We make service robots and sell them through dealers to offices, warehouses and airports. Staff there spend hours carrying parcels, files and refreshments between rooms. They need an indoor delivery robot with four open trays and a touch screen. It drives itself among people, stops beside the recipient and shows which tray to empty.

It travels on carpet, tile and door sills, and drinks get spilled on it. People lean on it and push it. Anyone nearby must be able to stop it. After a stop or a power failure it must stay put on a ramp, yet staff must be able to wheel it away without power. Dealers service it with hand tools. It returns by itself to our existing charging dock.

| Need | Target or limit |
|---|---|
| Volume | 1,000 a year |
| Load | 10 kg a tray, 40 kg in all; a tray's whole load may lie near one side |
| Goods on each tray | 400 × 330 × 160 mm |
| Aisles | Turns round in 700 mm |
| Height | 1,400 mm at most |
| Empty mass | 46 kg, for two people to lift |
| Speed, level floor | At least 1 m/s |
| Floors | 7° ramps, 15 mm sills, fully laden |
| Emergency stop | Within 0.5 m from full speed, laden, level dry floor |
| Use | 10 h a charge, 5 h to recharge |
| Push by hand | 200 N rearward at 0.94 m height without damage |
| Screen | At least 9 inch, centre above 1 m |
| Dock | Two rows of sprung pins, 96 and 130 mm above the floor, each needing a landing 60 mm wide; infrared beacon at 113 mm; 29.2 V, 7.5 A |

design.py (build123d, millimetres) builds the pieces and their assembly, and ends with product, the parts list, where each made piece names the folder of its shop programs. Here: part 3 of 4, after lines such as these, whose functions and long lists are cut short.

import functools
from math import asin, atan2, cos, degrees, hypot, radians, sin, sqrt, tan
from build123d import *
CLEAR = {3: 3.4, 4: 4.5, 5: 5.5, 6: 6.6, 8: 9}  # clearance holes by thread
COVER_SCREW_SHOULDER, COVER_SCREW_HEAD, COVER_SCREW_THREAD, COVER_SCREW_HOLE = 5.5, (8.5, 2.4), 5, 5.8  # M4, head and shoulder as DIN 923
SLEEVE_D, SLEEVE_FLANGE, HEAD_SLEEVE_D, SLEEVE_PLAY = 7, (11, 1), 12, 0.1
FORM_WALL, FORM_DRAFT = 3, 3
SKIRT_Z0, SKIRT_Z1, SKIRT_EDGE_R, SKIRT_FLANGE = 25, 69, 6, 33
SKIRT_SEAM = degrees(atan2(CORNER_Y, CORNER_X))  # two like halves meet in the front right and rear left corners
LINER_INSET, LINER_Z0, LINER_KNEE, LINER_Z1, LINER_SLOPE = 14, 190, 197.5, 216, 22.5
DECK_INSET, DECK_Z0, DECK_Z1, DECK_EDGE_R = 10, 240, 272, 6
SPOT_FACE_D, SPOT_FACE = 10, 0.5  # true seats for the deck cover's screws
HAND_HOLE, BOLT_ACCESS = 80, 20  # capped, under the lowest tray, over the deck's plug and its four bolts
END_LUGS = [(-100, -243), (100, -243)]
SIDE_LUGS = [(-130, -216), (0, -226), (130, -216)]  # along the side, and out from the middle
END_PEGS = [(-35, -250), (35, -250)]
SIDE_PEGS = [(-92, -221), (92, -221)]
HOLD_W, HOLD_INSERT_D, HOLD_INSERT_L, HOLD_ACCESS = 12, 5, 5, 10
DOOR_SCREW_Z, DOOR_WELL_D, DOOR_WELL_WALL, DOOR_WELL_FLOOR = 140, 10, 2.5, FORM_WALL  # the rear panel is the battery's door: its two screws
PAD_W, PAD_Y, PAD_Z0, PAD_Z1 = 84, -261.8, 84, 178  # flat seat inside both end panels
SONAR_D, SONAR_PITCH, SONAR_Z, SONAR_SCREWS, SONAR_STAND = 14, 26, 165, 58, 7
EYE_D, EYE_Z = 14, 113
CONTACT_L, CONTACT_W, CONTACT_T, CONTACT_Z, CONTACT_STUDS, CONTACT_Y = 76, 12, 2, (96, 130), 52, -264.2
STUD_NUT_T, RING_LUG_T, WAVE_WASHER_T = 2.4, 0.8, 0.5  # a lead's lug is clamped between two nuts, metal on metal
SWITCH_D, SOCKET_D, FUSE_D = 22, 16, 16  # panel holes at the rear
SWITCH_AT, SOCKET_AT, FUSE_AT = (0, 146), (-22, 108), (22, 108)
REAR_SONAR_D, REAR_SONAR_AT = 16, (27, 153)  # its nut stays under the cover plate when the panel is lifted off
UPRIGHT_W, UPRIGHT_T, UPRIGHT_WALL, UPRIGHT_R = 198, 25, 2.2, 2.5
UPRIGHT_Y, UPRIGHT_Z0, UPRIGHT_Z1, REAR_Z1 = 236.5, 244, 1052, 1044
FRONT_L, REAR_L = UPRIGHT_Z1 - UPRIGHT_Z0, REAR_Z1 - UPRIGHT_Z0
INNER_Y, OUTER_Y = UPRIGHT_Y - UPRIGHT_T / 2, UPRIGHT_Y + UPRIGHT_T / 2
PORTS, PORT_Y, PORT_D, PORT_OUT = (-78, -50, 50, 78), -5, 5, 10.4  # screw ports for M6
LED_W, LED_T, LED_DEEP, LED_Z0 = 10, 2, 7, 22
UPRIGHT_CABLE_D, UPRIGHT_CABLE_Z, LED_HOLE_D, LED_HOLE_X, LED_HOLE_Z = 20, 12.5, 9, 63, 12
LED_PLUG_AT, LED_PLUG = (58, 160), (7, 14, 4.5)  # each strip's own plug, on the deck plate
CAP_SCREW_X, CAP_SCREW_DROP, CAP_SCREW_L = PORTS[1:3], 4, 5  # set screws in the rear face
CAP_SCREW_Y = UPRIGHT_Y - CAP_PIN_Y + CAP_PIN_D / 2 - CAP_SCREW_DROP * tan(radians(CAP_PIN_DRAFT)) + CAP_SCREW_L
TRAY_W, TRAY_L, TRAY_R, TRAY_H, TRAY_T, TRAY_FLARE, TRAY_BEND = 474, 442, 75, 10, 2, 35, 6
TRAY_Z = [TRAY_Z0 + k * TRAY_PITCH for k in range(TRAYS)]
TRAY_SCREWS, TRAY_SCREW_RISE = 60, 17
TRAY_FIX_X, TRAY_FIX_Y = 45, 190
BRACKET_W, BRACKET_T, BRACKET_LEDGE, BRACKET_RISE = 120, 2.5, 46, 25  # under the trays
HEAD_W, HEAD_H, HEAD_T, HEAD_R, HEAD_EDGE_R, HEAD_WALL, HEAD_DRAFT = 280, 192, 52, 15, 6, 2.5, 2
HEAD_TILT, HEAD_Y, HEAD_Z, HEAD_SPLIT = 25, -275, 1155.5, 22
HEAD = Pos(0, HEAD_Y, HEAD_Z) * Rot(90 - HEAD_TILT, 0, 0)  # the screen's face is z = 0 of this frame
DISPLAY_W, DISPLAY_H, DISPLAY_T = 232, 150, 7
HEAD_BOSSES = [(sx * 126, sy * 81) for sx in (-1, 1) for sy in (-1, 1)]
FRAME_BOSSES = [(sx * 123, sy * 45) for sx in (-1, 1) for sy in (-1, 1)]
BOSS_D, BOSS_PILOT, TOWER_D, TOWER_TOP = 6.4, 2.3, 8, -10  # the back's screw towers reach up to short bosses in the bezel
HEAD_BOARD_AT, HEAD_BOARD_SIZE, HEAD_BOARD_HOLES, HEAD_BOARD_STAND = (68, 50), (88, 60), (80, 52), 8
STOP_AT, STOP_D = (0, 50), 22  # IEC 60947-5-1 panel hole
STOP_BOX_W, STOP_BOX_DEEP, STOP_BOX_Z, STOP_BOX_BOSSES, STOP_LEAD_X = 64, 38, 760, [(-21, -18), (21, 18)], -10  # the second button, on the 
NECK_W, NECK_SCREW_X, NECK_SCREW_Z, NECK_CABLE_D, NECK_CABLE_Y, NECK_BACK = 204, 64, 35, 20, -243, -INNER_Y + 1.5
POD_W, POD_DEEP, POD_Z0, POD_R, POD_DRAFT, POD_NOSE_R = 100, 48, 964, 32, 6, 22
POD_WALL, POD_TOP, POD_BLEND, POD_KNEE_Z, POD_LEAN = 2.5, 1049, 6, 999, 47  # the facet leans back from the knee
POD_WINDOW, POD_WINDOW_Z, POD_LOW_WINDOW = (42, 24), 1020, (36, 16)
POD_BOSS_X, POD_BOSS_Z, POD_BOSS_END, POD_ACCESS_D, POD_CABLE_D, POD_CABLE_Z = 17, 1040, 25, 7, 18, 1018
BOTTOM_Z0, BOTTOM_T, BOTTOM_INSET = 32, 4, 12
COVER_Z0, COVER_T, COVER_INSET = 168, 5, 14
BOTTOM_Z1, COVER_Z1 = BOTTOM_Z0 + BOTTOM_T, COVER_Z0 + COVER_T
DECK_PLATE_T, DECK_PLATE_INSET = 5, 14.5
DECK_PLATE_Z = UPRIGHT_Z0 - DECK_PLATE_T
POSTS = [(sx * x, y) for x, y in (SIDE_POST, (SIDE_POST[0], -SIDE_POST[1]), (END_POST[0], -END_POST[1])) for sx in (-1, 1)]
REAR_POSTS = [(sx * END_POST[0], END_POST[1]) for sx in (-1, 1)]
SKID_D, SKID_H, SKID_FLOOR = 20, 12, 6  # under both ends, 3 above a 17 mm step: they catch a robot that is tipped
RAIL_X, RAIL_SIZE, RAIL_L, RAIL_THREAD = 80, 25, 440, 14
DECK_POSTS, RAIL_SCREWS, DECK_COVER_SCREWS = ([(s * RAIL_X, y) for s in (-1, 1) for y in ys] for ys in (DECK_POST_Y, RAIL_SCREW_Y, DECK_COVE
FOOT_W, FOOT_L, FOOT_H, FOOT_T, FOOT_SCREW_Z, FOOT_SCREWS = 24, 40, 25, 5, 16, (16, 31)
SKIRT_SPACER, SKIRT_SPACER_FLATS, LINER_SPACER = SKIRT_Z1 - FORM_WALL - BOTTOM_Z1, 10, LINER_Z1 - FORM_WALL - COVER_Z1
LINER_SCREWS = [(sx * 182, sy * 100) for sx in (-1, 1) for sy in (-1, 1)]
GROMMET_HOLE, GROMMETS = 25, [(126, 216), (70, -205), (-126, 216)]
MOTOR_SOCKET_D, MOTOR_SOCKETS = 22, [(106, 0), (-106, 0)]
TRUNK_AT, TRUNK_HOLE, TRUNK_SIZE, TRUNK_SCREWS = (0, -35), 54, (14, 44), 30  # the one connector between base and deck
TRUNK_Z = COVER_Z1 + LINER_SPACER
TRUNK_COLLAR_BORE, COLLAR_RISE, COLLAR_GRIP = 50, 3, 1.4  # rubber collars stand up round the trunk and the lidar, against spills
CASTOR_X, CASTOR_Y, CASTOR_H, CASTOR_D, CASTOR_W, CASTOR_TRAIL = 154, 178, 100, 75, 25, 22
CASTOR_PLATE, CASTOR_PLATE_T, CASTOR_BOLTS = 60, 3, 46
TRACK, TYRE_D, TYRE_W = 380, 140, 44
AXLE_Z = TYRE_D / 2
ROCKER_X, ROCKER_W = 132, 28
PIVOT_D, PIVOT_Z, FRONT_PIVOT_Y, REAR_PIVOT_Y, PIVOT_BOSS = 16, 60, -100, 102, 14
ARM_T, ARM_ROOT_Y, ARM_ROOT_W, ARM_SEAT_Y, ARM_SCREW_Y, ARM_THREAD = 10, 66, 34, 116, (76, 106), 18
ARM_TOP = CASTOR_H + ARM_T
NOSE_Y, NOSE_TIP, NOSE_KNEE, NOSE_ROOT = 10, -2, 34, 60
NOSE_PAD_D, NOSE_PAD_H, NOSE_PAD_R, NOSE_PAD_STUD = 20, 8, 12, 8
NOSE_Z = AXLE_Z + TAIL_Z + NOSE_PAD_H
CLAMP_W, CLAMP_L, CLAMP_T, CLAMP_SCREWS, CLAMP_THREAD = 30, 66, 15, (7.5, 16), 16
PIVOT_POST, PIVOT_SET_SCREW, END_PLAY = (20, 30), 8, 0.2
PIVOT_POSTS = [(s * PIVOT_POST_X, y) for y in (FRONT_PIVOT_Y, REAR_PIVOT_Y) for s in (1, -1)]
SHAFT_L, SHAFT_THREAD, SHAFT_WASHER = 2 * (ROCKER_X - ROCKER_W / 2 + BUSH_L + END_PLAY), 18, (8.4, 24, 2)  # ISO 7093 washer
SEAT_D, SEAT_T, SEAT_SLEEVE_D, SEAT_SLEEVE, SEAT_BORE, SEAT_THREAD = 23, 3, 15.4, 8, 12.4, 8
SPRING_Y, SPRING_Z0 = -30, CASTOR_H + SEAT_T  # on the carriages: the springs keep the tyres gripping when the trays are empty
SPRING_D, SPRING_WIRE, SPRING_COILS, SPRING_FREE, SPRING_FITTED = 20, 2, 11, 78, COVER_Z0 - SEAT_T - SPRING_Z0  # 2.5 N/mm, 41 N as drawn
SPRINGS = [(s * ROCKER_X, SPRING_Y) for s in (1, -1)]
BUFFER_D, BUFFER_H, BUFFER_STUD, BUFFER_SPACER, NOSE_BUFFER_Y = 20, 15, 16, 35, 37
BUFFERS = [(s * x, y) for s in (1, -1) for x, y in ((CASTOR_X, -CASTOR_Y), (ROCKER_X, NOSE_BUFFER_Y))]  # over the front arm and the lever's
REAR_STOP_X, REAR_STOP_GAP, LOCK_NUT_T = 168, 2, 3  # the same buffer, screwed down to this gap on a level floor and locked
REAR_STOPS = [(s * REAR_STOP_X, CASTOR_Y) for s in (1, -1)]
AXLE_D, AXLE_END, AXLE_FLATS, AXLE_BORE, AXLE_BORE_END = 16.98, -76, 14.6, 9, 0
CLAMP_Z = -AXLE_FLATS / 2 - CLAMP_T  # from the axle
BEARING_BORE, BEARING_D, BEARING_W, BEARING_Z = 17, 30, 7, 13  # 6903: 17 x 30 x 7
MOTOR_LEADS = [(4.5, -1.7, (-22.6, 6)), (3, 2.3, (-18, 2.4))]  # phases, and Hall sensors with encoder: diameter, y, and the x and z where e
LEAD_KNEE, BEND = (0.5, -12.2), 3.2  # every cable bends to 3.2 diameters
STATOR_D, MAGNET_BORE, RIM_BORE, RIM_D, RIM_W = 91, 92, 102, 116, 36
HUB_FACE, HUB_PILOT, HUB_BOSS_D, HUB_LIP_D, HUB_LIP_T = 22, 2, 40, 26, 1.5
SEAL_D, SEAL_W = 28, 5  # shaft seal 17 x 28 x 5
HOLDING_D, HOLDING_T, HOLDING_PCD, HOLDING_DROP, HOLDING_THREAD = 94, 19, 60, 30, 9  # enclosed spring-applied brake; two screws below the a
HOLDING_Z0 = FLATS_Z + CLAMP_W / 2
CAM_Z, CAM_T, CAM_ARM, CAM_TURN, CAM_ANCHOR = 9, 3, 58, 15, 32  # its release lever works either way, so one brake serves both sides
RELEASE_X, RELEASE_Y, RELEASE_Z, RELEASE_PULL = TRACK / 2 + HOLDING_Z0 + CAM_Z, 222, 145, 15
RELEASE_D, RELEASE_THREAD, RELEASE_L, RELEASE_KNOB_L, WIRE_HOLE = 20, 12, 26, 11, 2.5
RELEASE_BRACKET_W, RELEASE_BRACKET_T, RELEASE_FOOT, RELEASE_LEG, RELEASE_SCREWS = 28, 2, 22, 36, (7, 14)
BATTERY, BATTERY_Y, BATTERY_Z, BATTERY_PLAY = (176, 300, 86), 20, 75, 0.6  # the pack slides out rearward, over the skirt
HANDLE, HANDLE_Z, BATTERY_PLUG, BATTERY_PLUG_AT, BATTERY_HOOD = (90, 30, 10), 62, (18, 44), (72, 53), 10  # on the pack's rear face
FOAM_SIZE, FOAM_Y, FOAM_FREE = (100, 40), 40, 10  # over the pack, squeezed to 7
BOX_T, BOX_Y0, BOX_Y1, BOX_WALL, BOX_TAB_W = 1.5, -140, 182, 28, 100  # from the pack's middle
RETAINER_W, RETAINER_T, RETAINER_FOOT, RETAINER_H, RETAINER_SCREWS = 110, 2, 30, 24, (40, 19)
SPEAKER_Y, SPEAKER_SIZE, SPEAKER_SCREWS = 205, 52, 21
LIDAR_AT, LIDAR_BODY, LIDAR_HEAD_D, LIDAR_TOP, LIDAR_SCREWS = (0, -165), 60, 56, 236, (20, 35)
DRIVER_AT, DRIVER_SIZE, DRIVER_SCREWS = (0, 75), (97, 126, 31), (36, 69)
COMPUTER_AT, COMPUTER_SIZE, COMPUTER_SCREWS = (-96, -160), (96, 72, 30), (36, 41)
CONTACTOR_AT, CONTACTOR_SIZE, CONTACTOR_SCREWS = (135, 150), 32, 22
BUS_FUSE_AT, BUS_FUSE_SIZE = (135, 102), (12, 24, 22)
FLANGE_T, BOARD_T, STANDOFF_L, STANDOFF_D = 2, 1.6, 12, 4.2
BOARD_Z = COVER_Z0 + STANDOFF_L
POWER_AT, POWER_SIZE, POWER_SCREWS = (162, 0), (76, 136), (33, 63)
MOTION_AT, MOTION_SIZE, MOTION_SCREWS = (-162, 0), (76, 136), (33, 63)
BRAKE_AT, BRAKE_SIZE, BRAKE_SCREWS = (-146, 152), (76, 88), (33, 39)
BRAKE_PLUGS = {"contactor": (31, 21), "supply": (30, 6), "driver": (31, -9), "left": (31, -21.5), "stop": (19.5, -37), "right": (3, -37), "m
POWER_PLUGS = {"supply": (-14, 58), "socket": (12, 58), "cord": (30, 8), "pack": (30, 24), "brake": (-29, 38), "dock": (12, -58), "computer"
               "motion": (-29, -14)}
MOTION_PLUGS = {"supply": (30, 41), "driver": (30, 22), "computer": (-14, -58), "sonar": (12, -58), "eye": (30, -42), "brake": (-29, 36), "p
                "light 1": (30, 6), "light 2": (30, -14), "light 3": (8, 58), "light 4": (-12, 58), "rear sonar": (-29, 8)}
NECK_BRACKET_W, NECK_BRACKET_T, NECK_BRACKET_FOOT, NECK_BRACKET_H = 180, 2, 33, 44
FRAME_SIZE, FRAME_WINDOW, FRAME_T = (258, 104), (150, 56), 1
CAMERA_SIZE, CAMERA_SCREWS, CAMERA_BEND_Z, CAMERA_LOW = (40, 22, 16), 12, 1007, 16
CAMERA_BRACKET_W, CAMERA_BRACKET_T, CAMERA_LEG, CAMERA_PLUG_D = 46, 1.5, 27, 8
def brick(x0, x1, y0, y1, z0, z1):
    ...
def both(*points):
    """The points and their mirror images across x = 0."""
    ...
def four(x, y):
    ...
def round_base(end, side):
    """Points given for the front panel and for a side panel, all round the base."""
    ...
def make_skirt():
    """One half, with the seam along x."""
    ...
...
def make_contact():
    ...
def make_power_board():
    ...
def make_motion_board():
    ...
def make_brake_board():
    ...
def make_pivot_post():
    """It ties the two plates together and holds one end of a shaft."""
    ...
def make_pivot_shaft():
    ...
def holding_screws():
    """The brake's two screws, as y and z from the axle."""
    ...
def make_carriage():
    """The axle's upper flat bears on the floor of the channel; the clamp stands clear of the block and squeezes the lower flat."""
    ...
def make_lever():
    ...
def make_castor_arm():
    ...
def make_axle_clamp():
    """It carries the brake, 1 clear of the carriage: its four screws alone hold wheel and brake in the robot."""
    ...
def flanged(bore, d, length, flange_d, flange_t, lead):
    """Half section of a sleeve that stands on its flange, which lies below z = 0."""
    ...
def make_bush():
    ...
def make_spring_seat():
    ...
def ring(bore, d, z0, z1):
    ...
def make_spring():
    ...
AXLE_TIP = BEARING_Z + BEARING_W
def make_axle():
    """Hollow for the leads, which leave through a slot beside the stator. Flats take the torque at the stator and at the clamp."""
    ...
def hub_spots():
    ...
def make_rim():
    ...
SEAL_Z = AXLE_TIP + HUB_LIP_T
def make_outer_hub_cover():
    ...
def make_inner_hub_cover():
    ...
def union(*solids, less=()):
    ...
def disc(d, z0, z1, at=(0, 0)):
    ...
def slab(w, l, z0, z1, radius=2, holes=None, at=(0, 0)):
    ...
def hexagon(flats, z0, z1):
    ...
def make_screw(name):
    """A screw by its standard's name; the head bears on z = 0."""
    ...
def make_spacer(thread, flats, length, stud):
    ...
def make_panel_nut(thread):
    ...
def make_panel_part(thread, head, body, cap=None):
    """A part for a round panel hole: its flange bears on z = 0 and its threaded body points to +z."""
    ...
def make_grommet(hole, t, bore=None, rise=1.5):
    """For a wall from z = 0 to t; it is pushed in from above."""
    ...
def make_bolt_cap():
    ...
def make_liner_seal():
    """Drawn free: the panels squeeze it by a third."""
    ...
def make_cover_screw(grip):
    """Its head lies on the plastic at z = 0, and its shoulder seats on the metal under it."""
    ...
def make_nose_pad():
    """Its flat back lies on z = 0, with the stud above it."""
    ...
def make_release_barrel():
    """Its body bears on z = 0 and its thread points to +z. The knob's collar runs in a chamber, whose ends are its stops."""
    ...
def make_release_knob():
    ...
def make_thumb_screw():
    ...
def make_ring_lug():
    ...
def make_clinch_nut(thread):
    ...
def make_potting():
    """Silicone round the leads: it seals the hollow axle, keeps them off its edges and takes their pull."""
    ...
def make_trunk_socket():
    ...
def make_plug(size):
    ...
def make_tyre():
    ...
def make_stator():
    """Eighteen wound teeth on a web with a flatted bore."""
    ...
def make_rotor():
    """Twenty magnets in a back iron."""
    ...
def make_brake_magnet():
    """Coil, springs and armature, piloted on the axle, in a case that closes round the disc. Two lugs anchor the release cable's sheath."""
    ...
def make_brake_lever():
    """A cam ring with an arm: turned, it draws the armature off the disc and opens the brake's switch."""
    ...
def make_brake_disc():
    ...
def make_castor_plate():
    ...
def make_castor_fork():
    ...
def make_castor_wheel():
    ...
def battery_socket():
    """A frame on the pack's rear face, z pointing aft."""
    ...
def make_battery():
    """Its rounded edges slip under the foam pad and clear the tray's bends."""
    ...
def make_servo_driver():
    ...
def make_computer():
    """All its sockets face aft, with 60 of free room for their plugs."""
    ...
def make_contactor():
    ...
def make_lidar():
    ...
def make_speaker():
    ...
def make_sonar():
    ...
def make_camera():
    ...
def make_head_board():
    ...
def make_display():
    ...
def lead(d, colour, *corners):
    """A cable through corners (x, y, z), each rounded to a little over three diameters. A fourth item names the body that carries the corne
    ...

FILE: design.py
def plug(board, name, rise):
    """The last two corners of a cable that comes down onto a board's socket."""
    (x, y), sockets = {"power": (POWER_AT, POWER_PLUGS), "motion": (MOTION_AT, MOTION_PLUGS), "brake": (BRAKE_AT, BRAKE_PLUGS)}[board]
    u, v = sockets[name]
    return [(x + u, y + v, rise), (x + u, y + v, BOARD_Z + BOARD_T + 7)]


def spot(frame, x, y, z):
    return tuple((frame * Pos(x, y, z)).position)


def motor_leads(s, carriage):
    """Phase, sensor and brake leads: from the wheel round loops that take the rocker's travel to their plug, and from its socket to the driver."""
    (gx, gy), socket, leads = MOTOR_SOCKETS[s < 0], s * (DRIVER_SIZE[0] / 2 + 6), []
    low, plug_z, rim = AXLE_Z - LEAD_KNEE[0], COVER_Z0 - 30, s * (TRACK / 2 + HOLDING_Z0 + 4)
    for (d, y, (x0, z0)), lane, loop, (dx, dy), end in zip(MOTOR_LEADS, (97, 102), (-s * 50, s * 50), ((-4.5, 0), (0, s * 2)), (22, 32)):
        x = s * lane
        leads += [lead(d, "black", (s * (TRACK / 2 + z0), s * y, AXLE_Z - x0, carriage), (s * (TRACK / 2 + LEAD_KNEE[1]), s * y, low, carriage), (x, s * y, low, carriage),
                       (x, loop, low, carriage), (x, loop, 118), (gx + s * dx, gy + dy, 118), (gx + s * dx, gy + dy, plug_z)),
                  lead(d, "black", (gx + s * dx, gy + dy, COVER_Z0 + 13), (gx + s * dx, gy + dy, 198 + 5 * (d < 4)), (s * (76 + 8 * (d < 4)), end, 193), (socket, end, 193))]
    x = gx + s * 5  # the brake's lead passes under the carriage, so it comes out with the wheel
    return leads + [lead(3, "black", (rim, -44, 54, carriage), (rim, -58, 50, carriage), (x, -58, 50, carriage), (x, -58, 125), (x, gy, 125), (x, gy, plug_z))]


def release_cable(s, side):
    """The wire from the brake's lever to the knob, and its sheath from the brake's lug to the barrel. Their bow takes the rocker's travel."""
    x, z, carriage = s * RELEASE_X, AXLE_Z + CAM_ARM, f"{side} carriage"
    bow = [(x, 56, z, carriage), (s * ROCKER_X, 110, 142), (x, 166, RELEASE_Z)]
    return [lead(1.5, "grey", (x, 4, z, f"{side} brake lever"), *bow, (x, RELEASE_Y - 3, RELEASE_Z, f"{side} knob")),
            lead(5, "black", (x, CAM_ANCHOR, z, carriage), *bow, (x, RELEASE_Y - RELEASE_L, RELEASE_Z))]


def light_leads(sx, sy, name, lane, pole):
    """From the foot of a light strip to its own plug, on across the deck plate to the trunk plug, and from its socket to the motion board."""
    y, z, (ux, uy), low = TRUNK_AT[1] + sy * 12, UPRIGHT_Z0 + LED_HOLE_Z, LED_PLUG_AT, UPRIGHT_Z0 + LED_PLUG[2] / 2
    *_, (px, py, _) = end = plug("motion", name, lane)
    round_driver = [(-62, pole, lane), (-100, 52, lane)] if py > 30 else [(-62, pole, lane), (-100, py + 3, lane)]
    return [lead(2.5, "white", (sx * (UPRIGHT_W / 2 - LED_DEEP + LED_T / 2), sy * UPRIGHT_Y, UPRIGHT_Z0 + LED_Z0), (sx * 93.5, sy * UPRIGHT_Y, z - 2), (sx * 80, sy * (UPRIGHT_Y - 3), z - 1),
                 (sx * LED_HOLE_X, sy * (UPRIGHT_Y - 3), z), (sx * LED_HOLE_X, sy * 205, z), (sx * ux, sy * (uy + 20), low), (sx * ux, sy * (uy + LED_PLUG[1] / 2), low)),
            lead(2.5, "white", (sx * ux, sy * (uy - LED_PLUG[1] / 2), low), (sx * ux, sy * (uy - 20), low), (sx * 50, y, z), (sx * (TRUNK_SIZE[0] / 2 + 1), y, z)),
            lead(2.5, "white", (0, pole, TRUNK_Z), (0, pole, 204), *round_driver, *end)]


def trunk(x, *head):
    """From the trunk plug over the deck plate and up the front upright, then on through corners in the head's frame."""
    y, z = TRUNK_AT[1] - TRUNK_SIZE[1] / 2 - 1, UPRIGHT_Z0 + UPRIGHT_CABLE_Z - 1
    return [(x, y, z), (x, -240, z), (x, -239.5, 1075), *(spot(HEAD, *corner) for corner in head)]


# ======== The assembly

# Screws in metal threads go in with medium threadlocker. The battery's go in dry, and so does every screw in a cover, as threadlocker crazes ABS.
# The deck posts' lower screws take the high-strength grade, so that a deck bolt comes out and its post stays.
SCREWS = {"Castor screw": "ISO4762 M6x12", "Arm screw": "ISO7380 M8x25", "Shaft screw": "ISO7380 M8x16", "Post screw": "ISO7380 M6x16",
          "Hub screw": "ISO7380 M3x10", "Clamp screw": "ISO4762 M5x30", "Brake screw": "ISO4762 M4x35", "Box screw": "ISO7380 M4x6", "Speaker screw": "ISO7380 M3x6",
          "Skirt screw": "ISO4762 M5x12", "Skid screw": "ISO4762 M5x20", "Deck post screw": "ISO7380 M8x20", "Deck bolt": "ISO7380 M8x45", "Unit screw": "ISO7380 M4x6",
          "Lidar screw": "ISO7380 M3x6", "Board screw": "ISO7380 M3x6", "Release screw": "ISO7380 M4x6", "Deck screw": "ISO7380 M5x10",
          "Rail screw": "ISO7380 M5x16", "Trunk screw": "ISO7380 M4x10",
          "Upright screw": "ISO7380 M6x20", "Foot screw": "ISO7380 M5x12", "Bracket screw": "ISO7380 M5x10", "Tray screw": "ISO7380 M5x8",
          "Head bolt": "ISO4762 M6x20", "Neck screw": "ISO7380 M4x8", "Bezel screw": "TAPPING 2.9x9.5", "Frame screw": "TAPPING 2.9x6.5", "Head board screw": "TAPPING 2.9x9.5",
          "Sonar screw": "TAPPING 2.9x9.5", "Camera screw": "ISO7380 M3x6", "Pod screw": "ISO4762 M3x8"}


def screws(name, places):
    return [place * make_screw(SCREWS[name]) for place in places]


def above(spots, z):
    return [Pos(x, y, z) for x, y in spots]


def below(spots, z):
    return [Pos(x, y, z) * Rot(180, 0, 0) for x, y in spots]


def sideways(s, x, y, z, way=1):
    """A frame on the left (s = 1) or right side, whose z points outboard, or with way = -1 inboard."""
    return Pos(s * x, y, z) * Rot(0, 90 * s * way, 0)


def copies(piece, places):
    return [place * piece for place in places]


def named(piece, first, last=None):
    return [f"{piece}-{k}" for k in range(first, (last or first) + 1)]


def put(pieces, way, travel):
    return {"put": pieces, "from": [round(v, 4) for v in way], "travel": travel}


def thread(male, d, pitch, z0, z1, at=(0, 0)):
    return {"male": male, "d": d, "pitch": pitch, "from": [*at, z0], "to": [*at, z1]}


if __name__ == "__main__":
    FLIP, HALF = Rot(180, 0, 0), Rot(0, 0, 180)
    SIDES = [Location(), HALF]  # left (+x) and right; also front and rear
    WHEELS = [side * Pos(TRACK / 2, 0, AXLE_Z) * Rot(0, 90, 0) for side in SIDES]
    CARRIAGES = [Pos(s * ROCKER_X, 0, AXLE_Z) for s in (1, -1)]
    PIVOTS = [(s, y, PIVOT_Z) for s in (1, -1) for y in (FRONT_PIVOT_Y, REAR_PIVOT_Y)]
    INBOARD, OUTBOARD = ROCKER_X - ROCKER_W / 2, SHAFT_L / 2
    BEARINGS = [wheel * Pos(0, 0, z) for wheel in WHEELS for z in (BEARING_Z, -AXLE_TIP)]
    CASTORS = four(CASTOR_X, CASTOR_Y)
    ARMS = [Pos(x, y, CASTOR_H + ARM_T / 2) * Rot(180 * (y < 0), 180 * (x < 0), 0) * Pos(0, 0, -ARM_T / 2) for x, y in CASTORS]
    PILLARS = POSTS + REAR_POSTS + PIVOT_POSTS
    POST_TURNS = [Pos(x, y, BOTTOM_Z1) * Rot(0, 0, 180 * (y > 0)) for x, y in PIVOT_POSTS]  # set screws toward the ends
    SEATS = above(SPRINGS, SPRING_Z0) + below(SPRINGS, SPRING_Z0 + SPRING_FITTED)
    PACK = Pos(0, BATTERY_Y, BATTERY_Z)
    PEGS, HOLDS = round_base(END_PEGS, SIDE_PEGS), panel_holds()
    SKIDS = [at for at in PEGS if abs(at[1]) > CASTOR_Y]
    FACES = [side * Pos(0, -INNER_Y, 0) for side in SIDES]  # the uprights' inner faces
    TO_FACE = Rot(-90, 0, 0)
    EDGES = [side * Pos(UPRIGHT_W / 2, s * UPRIGHT_Y, UPRIGHT_Z0) for side in SIDES for s in (-1, 1)]
    SEAT = CONTACT_Y - PAD_Y  # the outer seats of the end panels, from their inner pad

    REAR_PARTS = [HALF * on_pad(*at) for at in (SWITCH_AT, SOCKET_AT, FUSE_AT, REAR_SONAR_AT)]
    STUDS = [on_pad(s * CONTACT_STUDS / 2, z) for z in CONTACT_Z for s in (-1, 1)]
    LUGS = [stud * Pos(0, 0, STUD_NUT_T) for stud in STUDS[1::2]]
    POD = Pos(0, -OUTER_Y, 0)
    POD_BOSSES = [POD * Pos(s * POD_BOSS_X, 0, POD_BOSS_Z) * TO_FACE for s in (-1, 1)]
    FRONT_STOP = POD * Pos(0, 0, STOP_BOX_Z) * Rot(90, 0, 0)  # z points ahead
    STOP_SCREWS = [POD * Pos(x, 0, STOP_BOX_Z + z) * TO_FACE for x, z in STOP_BOX_BOSSES]
    CAMERAS = POD * Pos(0, -POD_BOSS_END - CAMERA_BRACKET_T, CAMERA_BEND_Z) * Location(Plane((0, 0, 0), x_dir=(0, 0, -1), z_dir=(0, 1, 0)))
    HEAD_FLOOR = -HEAD_T + HEAD_WALL
    KNOBS = [Pos(s * RELEASE_X, RELEASE_Y, RELEASE_Z) * Rot(90, 0, 0) for s in (1, -1)]
    HEAD_BOLTS = above([(x, PORT_Y - UPRIGHT_Y) for x in PORTS], UPRIGHT_Z1)
    NECK_SCREWS = [p * TO_FACE for p in above(both((NECK_SCREW_X, NECK_BACK)), UPRIGHT_Z1 + NECK_SCREW_Z)]
    STOP_CAP = [(0, -3), (9, -3), (9, -14), (16, -14), (16, -20, 4), (0, -23)]

    assembly = Compound(children=[
        Pos(0, 0, BOTTOM_Z0) * make_bottom_plate(),  # Bottom plate-1
        Pos(0, 0, COVER_Z0) * make_cover_plate(),  # Cover plate-1
        *copies(make_post(), above(POSTS, BOTTOM_Z1)),  # Post
        *copies(make_rear_post(), above(REAR_POSTS, BOTTOM_Z1)),  # Rear post
        *copies(make_pivot_post(), POST_TURNS),  # Pivot post
        *screws("Post screw", below(PILLARS, BOTTOM_Z0) + above(PILLARS, COVER_Z1)),  # Post screw
        *copies(make_pivot_shaft(), [sideways(-1, OUTBOARD, y, PIVOT_Z, -1) for y in (FRONT_PIVOT_Y, REAR_PIVOT_Y)]),  # Pivot shaft
        *copies(union(disc(6, -PIVOT_SET_SCREW, 0), less=[hexagon(3, -3, 0)]), [p * Pos(0, -PIVOT_D / 2 - PIVOT_SET_SCREW, PIVOT_Z - BOTTOM_Z1) * Rot(90, 0, 0) for p in POST_TURNS]),  # Set screw
        *copies(ring(*SHAFT_WASHER[:2], 0, SHAFT_WASHER[2]), [sideways(s, OUTBOARD, y, z) for s, y, z in PIVOTS]),  # Shaft washer
        *screws("Shaft screw", [sideways(s, OUTBOARD + SHAFT_WASHER[2], y, z) for s, y, z in PIVOTS]),  # Shaft screw
        *copies(make_castor_arm(), ARMS),  # Castor arm
        *screws("Arm screw", [p for x, y in CASTORS for p in above([(x / CASTOR_X * ROCKER_X, y / CASTOR_Y * v) for v in ARM_SCREW_Y], ARM_TOP)]),  # Arm screw
        *copies(make_castor_plate(), above(CASTORS, 0)),  # Castor plate
        *copies(make_castor_fork(), above(CASTORS, 0)),  # Castor fork
        *copies(make_castor_wheel(), [Pos(x, y + CASTOR_TRAIL, CASTOR_D / 2) * Rot(0, 90, 0) for x, y in CASTORS]),  # Castor wheel
        *screws("Castor screw", [p for at in CASTORS for p in below(about(at, four(CASTOR_BOLTS / 2, CASTOR_BOLTS / 2)), CASTOR_H - CASTOR_PLATE_T)]),  # Castor screw
        *copies(make_carriage(), CARRIAGES),  # Carriage
        *copies(make_lever(), above([(s * ROCKER_X, REAR_PIVOT_Y) for s in (1, -1)], PIVOT_Z)),  # Lever
        *copies(make_bush(), [sideways(s, INBOARD, y, z) for s, y, z in PIVOTS]),  # Bush
        *copies(make_nose_pad(), above([(s * ROCKER_X, NOSE_Y) for s in (1, -1)], NOSE_Z)),  # Nose pad
        *copies(make_axle_clamp(), [c * Pos(0, 0, CLAMP_Z) for c in CARRIAGES]),  # Axle clamp
        *screws("Clamp screw", [c * p for c in CARRIAGES for p in below(four(*CLAMP_SCREWS), CLAMP_Z)]),  # Clamp screw
        *copies(make_spring_seat(), SEATS),  # Spring seat
        *copies(make_cover_screw(SEAT_T), SEATS),  # Seat screw
        *copies(make_spring(), above(SPRINGS, SPRING_Z0)),  # Spring
        *copies(make_spacer(6, 10, BUFFER_SPACER, 6), below(BUFFERS + REAR_STOPS, COVER_Z0)),  # Buffer spacer
        *copies(union(disc(BUFFER_D, 0, BUFFER_H), disc(6, -BUFFER_STUD, 0)), below(BUFFERS, COVER_Z0 - BUFFER_SPACER) + below(REAR_STOPS, ARM_TOP + REAR_STOP_GAP + BUFFER_H)),  # Buffer
        *copies(union(hexagon(10, 0, LOCK_NUT_T), less=[disc(6, 0, LOCK_NUT_T)]), below(REAR_STOPS, COVER_Z0 - BUFFER_SPACER)),  # Lock nut
        *copies(make_brake_magnet(), [wheel * Pos(0, 0, HOLDING_Z0) for wheel in WHEELS]),  # Brake magnet
        *copies(make_brake_disc(), [wheel * Pos(0, 0, HOLDING_Z0) for wheel in WHEELS]),  # Brake disc
        *copies(make_brake_lever(), [wheel * Pos(0, 0, HOLDING_Z0) for wheel in WHEELS]),  # Brake lever
        *screws("Brake screw", [sideways(s, ROCKER_X - CLAMP_W / 2, y, AXLE_Z + z, -1) for s in (1, -1) for y, z in holding_screws()]),  # Brake screw
        *copies(make_release_bracket(), [p * Rot(0, 0, 90) for p in below([(s * RELEASE_X, RELEASE_Y) for s in (1, -1)], COVER_Z0)]),  # Release bracket
        *screws("Release screw", below(release_screws(), COVER_Z0 - RELEASE_BRACKET_T)),  # Release screw
        *copies(make_release_barrel(), KNOBS),  # Release barrel
        *copies(make_release_knob(), KNOBS),  # Release knob
        *copies(make_panel_nut(RELEASE_THREAD), [knob * Pos(0, 0, RELEASE_BRACKET_T) for knob in KNOBS]),  # Release nut
        *copies(make_axle(), WHEELS),  # Axle
        *copies(make_potting(), WHEELS),  # Lead potting
        *copies(make_stator(), WHEELS),  # Stator
        *copies(union(brick(-28, -18, 1, 13, -11, 6)), WHEELS),  # Encoder head
        *copies(ring(HUB_BOSS_D + 0.06, 54, HUB_PILOT - RIM_W / 2, -12), WHEELS),  # Encoder ring
        *copies(ring(BEARING_BORE, 21.2, 0, BEARING_W), BEARINGS),  # Bearing inner ring
        *copies(ring(21.4, BEARING_D, 0, BEARING_W), BEARINGS),  # Bearing outer ring
        *copies(make_rim(), WHEELS),  # Rim
        *copies(make_rotor(), WHEELS),  # Rotor
        *copies(make_tyre(), WHEELS),  # Tyre
        *copies(make_outer_hub_cover(), WHEELS),  # Outer hub cover
        *copies(make_inner_hub_cover(), [wheel * FLIP for wheel in WHEELS]),  # Inner hub cover
        *copies(turned([(SEAL_D / 2 + 0.1, 0), (SEAL_D / 2 + 0.1, SEAL_W), (AXLE_D / 2 + 1, SEAL_W), (AXLE_D / 2 - 0.2, 1.5), (AXLE_D / 2 + 1, 0.5), (10.5, 3.5), (12, 3.5), (12, 0)]), [wheel * FLIP * Pos(0, 0, SEAL_Z) for wheel in WHEELS]),  # Shaft seal
        *screws("Hub screw", [wheel * p for wheel in WHEELS for p in above(hub_spots(), HUB_FACE) + below(hub_spots(), -HUB_FACE)]),  # Hub screw
        PACK * make_battery(),  # Battery-1
        PACK * battery_socket() * Pos(0, 0, BATTERY_HOOD) * make_plug(BATTERY_PLUG),  # Battery plug-1
        PACK * make_battery_box(),  # Battery box-1
        Pos(0, FOAM_Y, COVER_Z0) * slab(*FOAM_SIZE, -FOAM_FREE, 0),  # Battery pad-1
        PACK * Pos(0, BATTERY[1] / 2, 0) * Rot(0, 0, 90) * make_battery_retainer(),  # Battery retainer-1
        *copies(make_clinch_nut(5), [PACK * p for p in below(RETAINER_NUTS, -BOX_T)]),  # Clinch nut
        *copies(make_thumb_screw(), [PACK * p for p in above(RETAINER_NUTS, RETAINER_T)]),  # Thumb screw
        *screws("Box screw", below(about((0, BATTERY_Y), box_screws()), COVER_Z0 - BOX_T)),  # Box screw
        *copies(make_speaker(), above([(0, -SPEAKER_Y), (0, SPEAKER_Y)], BOTTOM_Z1)),  # Speaker
        *screws("Speaker screw", above(speaker_screws(), BOTTOM_Z1 + FLANGE_T)),  # Speaker screw
        *copies(union(hexagon(SKIRT_SPACER_FLATS, 0, SKIRT_SPACER), less=[disc(5, 0, SKIRT_SPACER)]), above(PEGS, BOTTOM_Z1)),  # Skirt spacer
        *copies(make_skirt(), [side * Rot(0, 0, SKIRT_SEAM) for side in SIDES]),  # Skirt
        *copies(make_skirt_strap(), [side * strap_seat() for side in SIDES]),  # Skirt strap
        *copies(ring(5.3, SLEEVE_D, -FORM_WALL, 0), above(PEGS, SKIRT_Z1)),  # Skirt sleeve
        *screws("Skirt screw", above(PEGS, SKIRT_Z1) + below([at for at in PEGS if at not in SKIDS], BOTTOM_Z0)),  # Skirt screw
        *copies(turned([(CLEAR[5] / 2, 0), (SKID_D / 2, 0), (SKID_D / 2, SKID_H, 4), (5, SKID_H), (5, SKID_FLOOR), (CLEAR[5] / 2, SKID_FLOOR)]), below(SKIDS, BOTTOM_Z0)),  # Skid
        *screws("Skid screw", below(SKIDS, BOTTOM_Z0 - SKID_FLOOR)),  # Skid screw
        *copies(make_grommet(GROMMET_HOLE, COVER_T), above(GROMMETS, COVER_Z0)),  # Grommet
        *copies(make_panel_part(MOTOR_SOCKET_D, 2, 13, [(0, -2), (12, -2), (12, -14), (9, -16), (8, -30), (0, -30)]), above(MOTOR_SOCKETS, COVER_Z0)),  # Motor connector
        *copies(union(disc(4, 0, 8)), above(round_base(END_LUGS, SIDE_LUGS), COVER_Z0)),  # Panel stud
        *copies(ring(3, STANDOFF_D, 0, STANDOFF_L), above(board_screws(), COVER_Z0)),  # Standoff
        Pos(*POWER_AT, BOARD_Z) * make_power_board(),  # Power board-1
        Pos(*MOTION_AT, BOARD_Z) * make_motion_board(),  # Motion board-1
        Pos(*BRAKE_AT, BOARD_Z) * make_brake_board(),  # Brake board-1
        *screws("Board screw", above(board_screws(), BOARD_Z + BOARD_T)),  # Board screw
        Pos(*DRIVER_AT, COVER_Z1) * make_servo_driver(),  # Servo driver-1
        Pos(*COMPUTER_AT, COVER_Z1) * make_computer(),  # Computer-1
        Pos(*CONTACTOR_AT, COVER_Z1) * make_contactor(),  # Contactor-1
        Pos(*BUS_FUSE_AT, COVER_Z1) * slab(*BUS_FUSE_SIZE[:2], 0, BUS_FUSE_SIZE[2]),  # Bus fuse-1
        *screws("Unit screw", above(unit_screws(), COVER_Z1 + FLANGE_T)),  # Unit screw
        Pos(*LIDAR_AT, COVER_Z1) * make_lidar(),  # Lidar-1
        *screws("Lidar screw", above(about(LIDAR_AT, four(*LIDAR_SCREWS)), COVER_Z1 + FLANGE_T)),  # Lidar screw
        Location() * make_front_panel(),  # Front panel-1
        HALF * make_rear_panel(),  # Rear panel-1
        *copies(make_side_panel(), [Rot(0, 0, 90), Rot(0, 0, 270)]),  # Side panel
        *copies(ring(4, HOLD_INSERT_D, -HOLD_INSERT_L, 0), below(HOLDS, SKIRT_Z1)),  # Panel insert
        *copies(make_cover_screw(FORM_WALL), below(HOLDS, SKIRT_Z1 - FORM_WALL) + [HALF * seat * Pos(0, 0, -DOOR_WELL_FLOOR) * FLIP for seat in door_seats()]),  # Panel screw
        on_pad(0, SONAR_Z) * Pos(0, 0, SONAR_STAND) * make_sonar(),  # Sonar-1
        *screws("Sonar screw", [on_pad(s * SONAR_SCREWS / 2, SONAR_Z) * Pos(0, 0, SONAR_STAND + BOARD_T) for s in (-1, 1)]),  # Sonar screw
        on_pad(0, EYE_Z) * union(disc(EYE_D, -4, 0), disc(EYE_D + 5, 0, 2), brick(-6, 6, -6, 6, 2, 14)),  # Docking eye-1
        *copies(make_contact(), [on_pad(0, z) * Pos(0, 0, SEAT - CONTACT_T) for z in CONTACT_Z]),  # Contact
        *copies(union(disc(3, 0, 12)), [p * Pos(0, 0, SEAT - CONTACT_T) for p in STUDS]),  # Contact stud
        *copies(union(hexagon(5.5, 0, STUD_NUT_T), less=[disc(3, 0, 3)]), STUDS + [lug * Pos(0, 0, RING_LUG_T + WAVE_WASHER_T) for lug in LUGS]),  # Contact nut
        *copies(make_ring_lug(), LUGS),  # Ring lug
        *copies(ring(3.2, 7, 0, WAVE_WASHER_T), [lug * Pos(0, 0, RING_LUG_T) for lug in LUGS]),  # Wave washer
        REAR_PARTS[0] * Pos(0, 0, SEAT) * make_panel_part(SWITCH_D, 2, 34, [(0, -2), (8, -2), (8, -3.5), (0, -3.5)]),  # Main switch-1
        REAR_PARTS[1] * Pos(0, 0, SEAT) * make_panel_part(SOCKET_D, 2, 20, [(5.5, -2), (7.5, -2), (7.5, -8), (5.5, -8)]),  # Charge socket-1
        REAR_PARTS[2] * Pos(0, 0, SEAT) * make_panel_part(FUSE_D, 2, 44, [(0, -2), (8, -2), (7.5, -9), (0, -9)]),  # Fuse holder-1
        REAR_PARTS[3] * Pos(0, 0, SEAT) * make_panel_part(REAR_SONAR_D, 2, 22),  # Rear sonar-1
        *copies(make_panel_nut(SOCKET_D), REAR_PARTS[1:]),  # Small panel nut
        *copies(make_panel_nut(SWITCH_D), [REAR_PARTS[0], HEAD * Pos(*STOP_AT, HEAD_FLOOR), *above(MOTOR_SOCKETS, COVER_Z1), FRONT_STOP * Pos(0, 0, STOP_BOX_DEEP - HEAD_WALL) * FLIP]),  # Large panel nut
        *copies(make_spacer(4, 7, LINER_SPACER, 6), above(LINER_SCREWS + trunk_screws(), COVER_Z1)),  # Long spacer
        Pos(*TRUNK_AT, TRUNK_Z) * make_trunk_socket(),  # Trunk socket-1
        *screws("Trunk screw", above(trunk_screws(), TRUNK_Z + FLANGE_T)),  # Trunk screw
        Pos(*TRUNK_AT, UPRIGHT_Z0) * make_plug(TRUNK_SIZE),  # Trunk plug-1
        Location() * make_liner(),  # Liner-1
        Location() * make_liner_seal(),  # Liner seal-1
        Pos(*LIDAR_AT, LINER_Z1 - FORM_WALL) * make_grommet(LIDAR_HEAD_D + 4, FORM_WALL, LIDAR_HEAD_D - COLLAR_GRIP, COLLAR_RISE),  # Lidar collar-1
        *copies(make_cover_screw(FORM_WALL), above(LINER_SCREWS, LINER_Z1)),  # Liner screw
        *copies(make_deck_post(), above(DECK_POSTS, COVER_Z1)),  # Deck post
        *screws("Deck post screw", below(DECK_POSTS, COVER_Z0)),  # Deck post screw
        *screws("Deck bolt", above(DECK_POSTS, UPRIGHT_Z0 + RAIL_SIZE)),  # Deck bolt
        Pos(0, 0, DECK_PLATE_Z) * make_deck_plate(),  # Deck plate-1
        Pos(*TRUNK_AT, DECK_PLATE_Z) * make_grommet(TRUNK_HOLE, DECK_PLATE_T, TRUNK_COLLAR_BORE, COLLAR_RISE),  # Trunk collar-1
        *copies(slab(*LED_PLUG[:2], 0, LED_PLUG[2], 1), above(four(*LED_PLUG_AT), UPRIGHT_Z0)),  # Light plug
        *copies(make_deck_rail(), above(both((RAIL_X, 0)), UPRIGHT_Z0)),  # Deck rail
        *copies(make_upright_foot(), [face * p for face in FACES for p in above(both((TRAY_SCREWS / 2, 0)), UPRIGHT_Z0)]),  # Upright foot
        *screws("Foot screw", [face * p * TO_FACE for face in FACES for p in above(both((TRAY_SCREWS / 2, FOOT_T)), UPRIGHT_Z0 + FOOT_SCREW_Z)]),  # Foot screw
        *screws("Deck screw", below(foot_screws(), DECK_PLATE_Z)),  # Deck screw
        *screws("Rail screw", below(RAIL_SCREWS, DECK_PLATE_Z)),  # Rail screw
        Pos(0, -UPRIGHT_Y, UPRIGHT_Z0) * make_front_upright(),  # Front upright-1
        HALF * Pos(0, -UPRIGHT_Y, UPRIGHT_Z0) * make_rear_upright(),  # Rear upright-1
        FACES[0] * Pos(0, -UPRIGHT_WALL, UPRIGHT_Z0 + UPRIGHT_CABLE_Z) * TO_FACE * make_grommet(UPRIGHT_CABLE_D, UPRIGHT_WALL),  # Trunk grommet-1
        *copies(make_grommet(LED_HOLE_D, UPRIGHT_WALL), [face * p * TO_FACE for face in FACES for p in above(both((LED_HOLE_X, -UPRIGHT_WALL)), UPRIGHT_Z0 + LED_HOLE_Z)] + [FRONT_STOP * Pos(STOP_LEAD_X, 0, -UPRIGHT_WALL)]),  # Small grommet
        *screws("Upright screw", below(upright_bolts(), DECK_PLATE_Z)),  # Upright screw
        *copies(union(brick(-LED_DEEP, LED_T - LED_DEEP, -LED_W / 2, LED_W / 2, LED_Z0, REAR_L - 3)), EDGES),  # Light strip
        *copies(make_front_diffuser(), EDGES[::3]),  # Front diffuser
        *copies(make_rear_diffuser(), EDGES[1:3]),  # Rear diffuser
        Location() * make_deck_cover(),  # Deck cover-1
        Pos(*TRUNK_AT, DECK_Z1 - FORM_WALL) * union(make_grommet(HAND_HOLE, FORM_WALL), disc(HAND_HOLE, FORM_WALL, FORM_WALL + 1.5)),  # Hand hole cap-1
        *copies(make_bolt_cap(), above(DECK_POSTS, DECK_Z1)),  # Bolt cap
        *copies(make_cover_screw(FORM_WALL - SPOT_FACE), above(DECK_COVER_SCREWS, DECK_Z1 - SPOT_FACE)),  # Deck cover screw
        *copies(make_tray_bracket(), [face * Pos(0, 0, z - BRACKET_T) * Rot(0, 0, 90) for z in TRAY_Z for face in FACES]),  # Tray bracket
        *copies(make_clinch_nut(5), [face * p for z in TRAY_Z for face in FACES for p in below(both((TRAY_FIX_X, INNER_Y - TRAY_FIX_Y)), z - BRACKET_T)]),  # Tray nut
        *screws("Bracket screw", [face * p * TO_FACE for z in TRAY_Z for face in FACES for p in above(both((TRAY_SCREWS / 2, BRACKET_T)), z + TRAY_SCREW_RISE)]),  # Bracket screw
        *copies(make_tray(), [Pos(0, 0, z) for z in TRAY_Z]),  # Tray
        *screws("Tray screw", [p for z in TRAY_Z for p in above(four(TRAY_FIX_X, TRAY_FIX_Y), z + TRAY_T)]),  # Tray screw
        HALF * Pos(0, -UPRIGHT_Y, REAR_Z1) * make_cap(),  # Cap-1
        *copies(union(disc(3, -CAP_SCREW_L, 0), less=[hexagon(1.5, -2, 0)]), [p * TO_FACE for p in above([(x, CAP_SCREW_Y) for x in CAP_SCREW_X], REAR_Z1 - CAP_SCREW_DROP)]),  # Cap screw
        POD * make_pod(),  # Pod-1
        POD * Pos(0, POD_WALL - POD_DEEP, POD_WINDOW_Z) * TO_FACE * make_front_pane(),  # Front pane-1
        POD * Pos(0, POD_WALL / cos(radians(POD_LEAN)), 0) * pod_facet() * FLIP * make_low_pane(),  # Low pane-1
        *copies(ring(3, 4, -6, 0), [p * Pos(0, 0, -POD_BOSS_END - CAMERA_BRACKET_T) for p in POD_BOSSES] + STOP_SCREWS),  # Pod insert
        CAMERAS * make_camera_bracket(),  # Camera bracket-1
        *copies(make_camera(), [CAMERAS * seat for seat in CAMERA_SEATS]),  # Camera
        *screws("Camera screw", [CAMERAS * seat * Pos(0, s * CAMERA_SCREWS, CAMERA_BRACKET_T) for seat in CAMERA_SEATS for s in (-1, 1)]),  # Camera screw
        *copies(make_spacer(3, 5.5, POD_BOSS_END, 6), [p * Pos(0, 0, -POD_BOSS_END) for p in POD_BOSSES]),  # Pod spacer
        *screws("Pod screw", [p * Pos(0, 0, UPRIGHT_WALL) for p in POD_BOSSES + STOP_SCREWS]),  # Pod screw
        FRONT_STOP * make_stop_box(),  # Stop box-1
        HEAD * make_head_back(),  # Head back-1
        Pos(0, NECK_INSIDE, UPRIGHT_Z1 + HEAD_WALL) * Rot(0, 0, -90) * make_head_bracket(),  # Head bracket-1
        Pos(0, NECK_CABLE_Y, UPRIGHT_Z1 + HEAD_WALL + NECK_BRACKET_T) * FLIP * turned(flanged(NECK_CABLE_D - 3, NECK_CABLE_D + 0.2, 4, NECK_CABLE_D + 3, 1.5, 1)),  # Neck bush-1
        *copies(ring(6.4, HEAD_SLEEVE_D, 0, HEAD_WALL), HEAD_BOLTS),  # Head sleeve
        *screws("Head bolt", [p * Pos(0, 0, HEAD_WALL + NECK_BRACKET_T) for p in HEAD_BOLTS]),  # Head bolt
        *copies(make_clinch_nut(4), [p * Rot(90, 0, 0) for p in above(both((NECK_SCREW_X, NECK_INSIDE - NECK_BRACKET_T)), UPRIGHT_Z1 + NECK_SCREW_Z)]),  # Neck nut
        *copies(union(ring(4.3, SLEEVE_D, -HEAD_WALL, 0), ring(4.3, SLEEVE_FLANGE[0], 0, SLEEVE_FLANGE[1])), NECK_SCREWS),  # Neck sleeve
        *screws("Neck screw", [p * Pos(0, 0, SLEEVE_FLANGE[1]) for p in NECK_SCREWS]),  # Neck screw
        *copies(make_panel_part(STOP_D, 3, 30, STOP_CAP), [HEAD * Pos(*STOP_AT, -HEAD_T), FRONT_STOP * Pos(0, 0, STOP_BOX_DEEP) * FLIP]),  # Stop button
        HEAD * Pos(*HEAD_BOARD_AT, HEAD_FLOOR + HEAD_BOARD_STAND) * make_head_board(),  # Head board-1
        *screws("Head board screw", [HEAD * p for p in above(head_board_spots(), HEAD_FLOOR + HEAD_BOARD_STAND + BOARD_T)]),  # Head board screw
        HEAD * Pos(-HEAD_BOARD_AT[0], 82, HEAD_FLOOR) * slab(60, 12, 0, 1, 1),  # Antenna-1
        HEAD * make_bezel(),  # Bezel-1
        HEAD * Pos(0, 0, -HEAD_WALL) * make_display(),  # Display-1
        HEAD * Pos(0, 0, -HEAD_WALL - DISPLAY_T - FRAME_T) * make_display_frame(),  # Display frame-1
        *screws("Frame screw", [HEAD * p for p in below(FRAME_BOSSES, -HEAD_WALL - DISPLAY_T - FRAME_T)]),  # Frame screw
        *screws("Bezel screw", [HEAD * p for p in below(HEAD_BOSSES, TOWER_TOP - HEAD_WALL)]),  # Bezel screw
    ])

    WHITE, PAINT, DARK, LIGHT, ZINC = "#f1eee8 plastic", "#f1eee8 paint", "#26272a paint", "#8fe0dc plastic", "zinc steel"
    STEEL, ALU = "mild steel S235", "aluminium 6061-T6"
    BAR, PLATE = "free-cutting steel 11SMnPb30", "aluminium 5052-H32"

    MADE = {"Bottom plate": (PLATE, DARK), "Cover plate": (PLATE, "aluminium"), "Post": (BAR, ZINC), "Rear post": (BAR, ZINC), "Deck post": (BAR, ZINC), "Pivot post": (ALU, "aluminium"),
            "Pivot shaft": ("hardened shaft steel", "steel"), "Castor arm": (PLATE, "aluminium"), "Carriage": (ALU, "aluminium"), "Lever": (ALU, "aluminium"),
            "Axle clamp": (ALU, "aluminium"), "Bush": ("phosphor bronze", "bronze"), "Battery retainer": (STEEL, ZINC), "Release bracket": (STEEL, ZINC), "Skirt strap": ("ABS", WHITE),
            "Spring seat": ("acetal (POM)", "white plastic"), "Spring": ("spring steel", "blackened steel"), "Axle": ("alloy steel 42CrMo4", "blackened steel"), "Rim": (ALU, "aluminium"),
            "Outer hub cover": (ALU, "aluminium"), "Inner hub cover": (ALU, "aluminium"), "Battery box": ("steel DC01", ZINC), "Skirt": ("ABS", WHITE), "Liner": ("ABS", "#a3a29d plastic"),
            "Deck cover": ("ABS", WHITE), "Front panel": ("ABS", WHITE), "Rear panel": ("ABS", WHITE), "Side panel": ("ABS", WHITE), "Contact": ("brass C260", "nickel"),
            "Power board": ("FR4", "green plastic"), "Motion board": ("FR4", "green plastic"), "Brake board": ("FR4", "green plastic"),
            "Deck plate": ("aluminium 5052-H32", "aluminium"), "Deck rail": (ALU, "aluminium"),
            "Upright foot": (STEEL, ZINC), "Front upright": ("aluminium 6063-T6", PAINT), "Rear upright": ("aluminium 6063-T6", PAINT), "Front diffuser": ("PC", LIGHT), "Rear diffuser": ("PC", LIGHT),
            "Tray bracket": (STEEL, PAINT), "Tray": ("aluminium 5052-H32", "#d6d4cf paint"), "Cap": ("ABS", WHITE), "Pod": ("ABS", WHITE), "Stop box": ("ABS", "#f2c200 plastic"), "Front pane": ("acrylic", "#141414 clear"),
            "Low pane": ("acrylic", "#141414 clear"), "Camera bracket": ("steel DC01", ZINC), "Head back": ("ABS", WHITE), "Bezel": ("ABS", WHITE), "Head bracket": (STEEL, ZINC),
            "Display frame": ("steel DC01", ZINC)}
    CASTOR = "plate swivel castor 75 mm, polyurethane, double ball race, 70 kg"
    MOTOR = "frameless outer-rotor motor 102 x 24, 20 poles, Hall sensors in the stator, 24 V 150 W, 5 N m rated, 13 N m peak"
    ENCODER = "incremental magnetic ring encoder 1024 pulses, 5 V"
    HOLDING = "enclosed spring-applied brake 94 x 19 for a square hub, 8 N m holding and 6.5 N m dynamic, 24 V 20 W, with release lever and lever switch"
    RELEASE = "twist-lock pull knob for a Bowden cable, M12x1, 15 stroke"
    COVER_SCREWS = {"Seat screw": SEAT_T, "Panel screw": FORM_WALL, "Liner screw": FORM_WALL, "Deck cover screw": FORM_WALL - SPOT_FACE}
    BOUGHT = {  # name, finish, material, grams, threads
        "Castor plate": (CASTOR, ZINC, "steel", 130), "Castor fork": (CASTOR, ZINC, "steel", 140), "Castor wheel": (CASTOR, "#4a4744 plastic", "TPU", 100),
        "Brake magnet": (HOLDING, ZINC, "steel", 680, [thread(False, 4, 0.7, 0, HOLDING_THREAD, (-z, y)) for y, z in holding_screws()]), "Brake disc": (HOLDING, "#4a4036 plastic", "bakelite", 40),
        "Brake lever": (HOLDING, ZINC, "steel", 23), "Release knob": (RELEASE, "#c8201e plastic", "PA6", 12),
        "Release barrel": (RELEASE, "aluminium", "aluminium", 25, [thread(True, RELEASE_THREAD, 1, 0, 12)]), "Release nut": ("panel nut M12x1", "steel", "brass", 3, [thread(False, RELEASE_THREAD, 1, 0, 3)]),
        "Stator": (MOTOR, "copper", "steel", 720), "Rotor": (MOTOR, "steel", "steel", 330), "Encoder head": (ENCODER, "green plastic", "FR4", 5), "Encoder ring": (ENCODER, "black plastic", "steel", 18),
        "Tyre": ("solid tyre 5.5 inch, 140 x 44, 116 bore", "black rubber", "rubber", 230), "Shaft seal": ("radial shaft seal 17 x 28 x 5 NBR", "black rubber", "rubber NBR", 3),
        "Buffer": ("rubber buffer 20 x 15 with an M6 x 16 stud", "black rubber", "rubber", 12, [thread(True, 6, 1, 0, -BUFFER_STUD)]),
        "Buffer spacer": ("hexagon spacer M6 x 35 male-female", ZINC, "steel", 21, [thread(True, 6, 1, 0, -6), thread(False, 6, 1, BUFFER_SPACER, BUFFER_SPACER - 18)]),
        "Nose pad": ("domed polyurethane bumper 20 x 8, 95 Shore A, with an M6 x 8 stud", "#b5741c plastic", "TPU", 7, [thread(True, 6, 1, 0, NOSE_PAD_STUD)]),
        "Shaft washer": ("large washer ISO 7093 M8", ZINC, "steel", 6),
        **{name: (f"hexagon socket shoulder screw M4, shoulder 5.5 x {grip}", ZINC, "steel", 2, [thread(True, 4, 0.7, -grip, -grip - COVER_SCREW_THREAD)]) for name, grip in COVER_SCREWS.items()},
        "Head sleeve": ("steel spacer sleeve 12 x 6.4 x 2.5", ZINC, "steel", 1.6), "Skirt sleeve": ("steel spacer sleeve 7 x 5.3 x 3", ZINC, "steel", 0.4),
        "Neck sleeve": ("flanged steel compression limiter 7 x 4.3 x 2.5", ZINC, "steel", 1.1),
        "Skid": ("polyamide glide foot 20 x 12 with a steel bush", "black plastic", "PA6", 4), "Thumb screw": ("knurled thumb screw DIN 464 M5 x 8", ZINC, "steel", 15, [thread(True, 5, 0.8, 0, -8)]),
        "Battery": ("LiFePO4 battery pack 25.6 V 25 Ah with handle, common-port protection board, thermistor and RS485 gauge", "#24508f plastic", "ABS", 6000),
        "Battery plug": ("keyed latching plug, 2 poles 40 A and 3 signal poles", "black plastic", "PA6", 30),
        "Speaker": ("loudspeaker 52 mm 4 ohm 5 W", "black plastic", "steel", 60),
        "Skirt spacer": ("hexagon spacer M5 x 30, 10 across flats, tapped through", ZINC, "steel", 16, [thread(False, 5, 0.8, 0, SKIRT_SPACER)]),
        "Long spacer": ("hexagon spacer M4 x 40 male-female", ZINC, "steel", 12, [thread(True, 4, 0.7, 0, -6), thread(False, 4, 0.7, LINER_SPACER, LINER_SPACER - 12)]),
        "Pod spacer": ("hexagon spacer M3 x 25 male-female", "brass", "brass", 5, [thread(True, 3, 0.5, 0, -6), thread(False, 3, 0.5, POD_BOSS_END, POD_BOSS_END - 9)]),
        "Grommet": ("rubber grommet for a 25 hole in 5 mm sheet", "black rubber", "rubber", 2), "Hand hole cap": ("blind rubber grommet for an 80 hole in 3 mm sheet", "#f1eee8 rubber", "rubber", 16),
        "Battery pad": ("self-adhesive foam pad 100 x 40 x 10", "black foam", "foam", 4), "Lead potting": ("neutral-cure silicone potting", "#8a8a8a rubber", "silicone", 4),
        "Liner seal": ("self-adhesive closed-cell EPDM foam tape 6 x 3", "#a3a29d foam", "foam", 5), "Bolt cap": ("push-in cap for a 20 hole", "#f1eee8 rubber", "rubber", 1.5),
        "Lidar collar": ("rubber sealing grommet for a 60 hole in 3 mm sheet", "black rubber", "rubber", 4), "Trunk collar": ("rubber edge grommet for a 54 hole in 5 mm sheet", "black rubber", "rubber", 4),
        "Light plug": ("in-line plug pair, 3 poles at 1.25 pitch, 1 A, in a self-adhesive clip", "white plastic", "PA6", 0.5), "Ring lug": ("crimp ring lug M3 for 1.5 mm2", "steel", "copper", 0.6),
        "Motor connector": ("bulkhead socket 22 mm with its plug, 3 poles 20 A and 12 signal poles 2 A", "black plastic", "PA6", 35, [thread(True, MOTOR_SOCKET_D, 1, 0, 12)]),
        "Trunk socket": ("keyed flange socket, 24 poles, 5 A", "black plastic", "PA6", 22), "Trunk plug": ("keyed latching plug, 24 poles, 5 A", "black plastic", "PA6", 16),
        "Trunk grommet": ("rubber grommet for a 20 hole in 2 mm sheet", "black rubber", "rubber", 1), "Small grommet": ("rubber grommet for a 9 hole in 2 mm sheet", "black rubber", "rubber", 0.3),
        "Neck bush": ("rubber push-in cable bush for a 20 hole", "black rubber", "rubber", 1),
        "Servo driver": ("two-channel hub servo driver 24 V, 15 A rated and 30 A peak a channel, with its own logic supply, enable input and RS485", "#2b2d30 paint", "aluminium", 420),
        "Computer": ("fanless navigation computer 12 V 15 W with inertial sensor and audio amplifier", "#55585c paint", "aluminium", 350),
        "Contactor": ("power relay 40 A, coil 24 V 1.6 W", "black plastic", "PBT-GF30", 45), "Lidar": ("2D lidar 905 nm, 25 m, 270 degrees, 12 V 3 W", "black plastic", "PC", 190),
        "Sonar": ("ultrasonic range sensor, two 14 mm transducers, 5 V", "black plastic", "FR4", 12),
        "Rear sonar": ("ultrasonic range sensor M16x1, 120 degrees wide, 5 V", "black plastic", "PC", 12, [thread(True, REAR_SONAR_D, 1, 0, 12)]), "Docking eye": ("infrared docking receiver 14 mm, 5 V", "black plastic", "PC", 5),
        "Main switch": ("latching main switch 22 mm, 32 V 30 A", "steel", "steel", 40, [thread(True, SWITCH_D, 1, 0, 12)]),
        "Charge socket": ("charge socket 16 mm, 2 poles 10 A and a drive-inhibit pin", "steel", "zinc", 15, [thread(True, SOCKET_D, 1, 0, 12)]),
        "Fuse holder": ("panel fuse holder 16 mm with 25 A time-lag fuse", "black plastic", "PBT-GF30", 18, [thread(True, FUSE_D, 1, 0, 12)]),
        "Stop button": ("emergency stop button 22 mm, twist release, 2 NC, 24 V 5 A", "#c8201e plastic", "PA6", 45, [thread(True, STOP_D, 1, 0, 12)]),
        "Bus fuse": ("in-line holder with 1 A blade fuse, 32 V, in a self-adhesive clip", "black plastic", "PA6", 9),
        "Small panel nut": ("panel nut M16x1", "steel", "brass", 3, [thread(False, SOCKET_D, 1, 0, 3)]), "Large panel nut": ("panel nut M22x1", "steel", "brass", 4, [thread(False, SWITCH_D, 1, 0, 3)]),
        "Light strip": ("addressable RGB LED strip 10 mm, 12 V 4 W, self-adhesive", "white plastic", "FR4", 20),
        "Camera": ("time-of-flight depth camera module, USB 5 V 2 W", "black plastic", "aluminium", 22, [thread(False, 3, 0.5, 0, -6, (0, s * CAMERA_SCREWS)) for s in (-1, 1)]),
        "Head board": ("Android single-board computer 12 V 8 W with Wi-Fi, 4G and microphones", "green plastic", "FR4", 80), "Antenna": ("self-adhesive Wi-Fi and 4G antenna", "black plastic", "FR4", 2),
        "Display": ("touch display 10.1 inch 1280 x 800, 5 V 4 W", "#060607 plastic", "glass", 340)}
    STANDARD = {**SCREWS, "Clinch nut": "CLINCH M5", "Tray nut": "CLINCH M5", "Neck nut": "CLINCH M4", "Standoff": "STANDOFF M3x12", "Panel stud": "STUD M4x8", "Panel insert": "INSERT M4x5",
                "Cap screw": "ISO4026 M3x5", "Set screw": "ISO4026 M6x8", "Wave washer": "DIN137 M3", "Contact stud": "STUD M3x12", "Contact nut": "ISO4032 M3", "Pod insert": "INSERT M3x6",
                "Lock nut": "ISO4035 M6", "Bearing inner ring": "BEARING 6903", "Bearing outer ring": "BEARING 6903"}

    UP, DOWN, AHEAD, ASTERN = (0, 0, 1), (0, 0, -1), (0, -1, 0), (0, 1, 0)
    SCREEN = Vector(0, -cos(radians(HEAD_TILT)), sin(radians(HEAD_TILT)))
    FACET = Vector(0, cos(radians(POD_LEAN)), sin(radians(POD_LEAN)))
    bodies, joints, followers, couples, stops, springs, joins, drives, order = {"chassis": []}, [], [], [], [], [], [], [], []
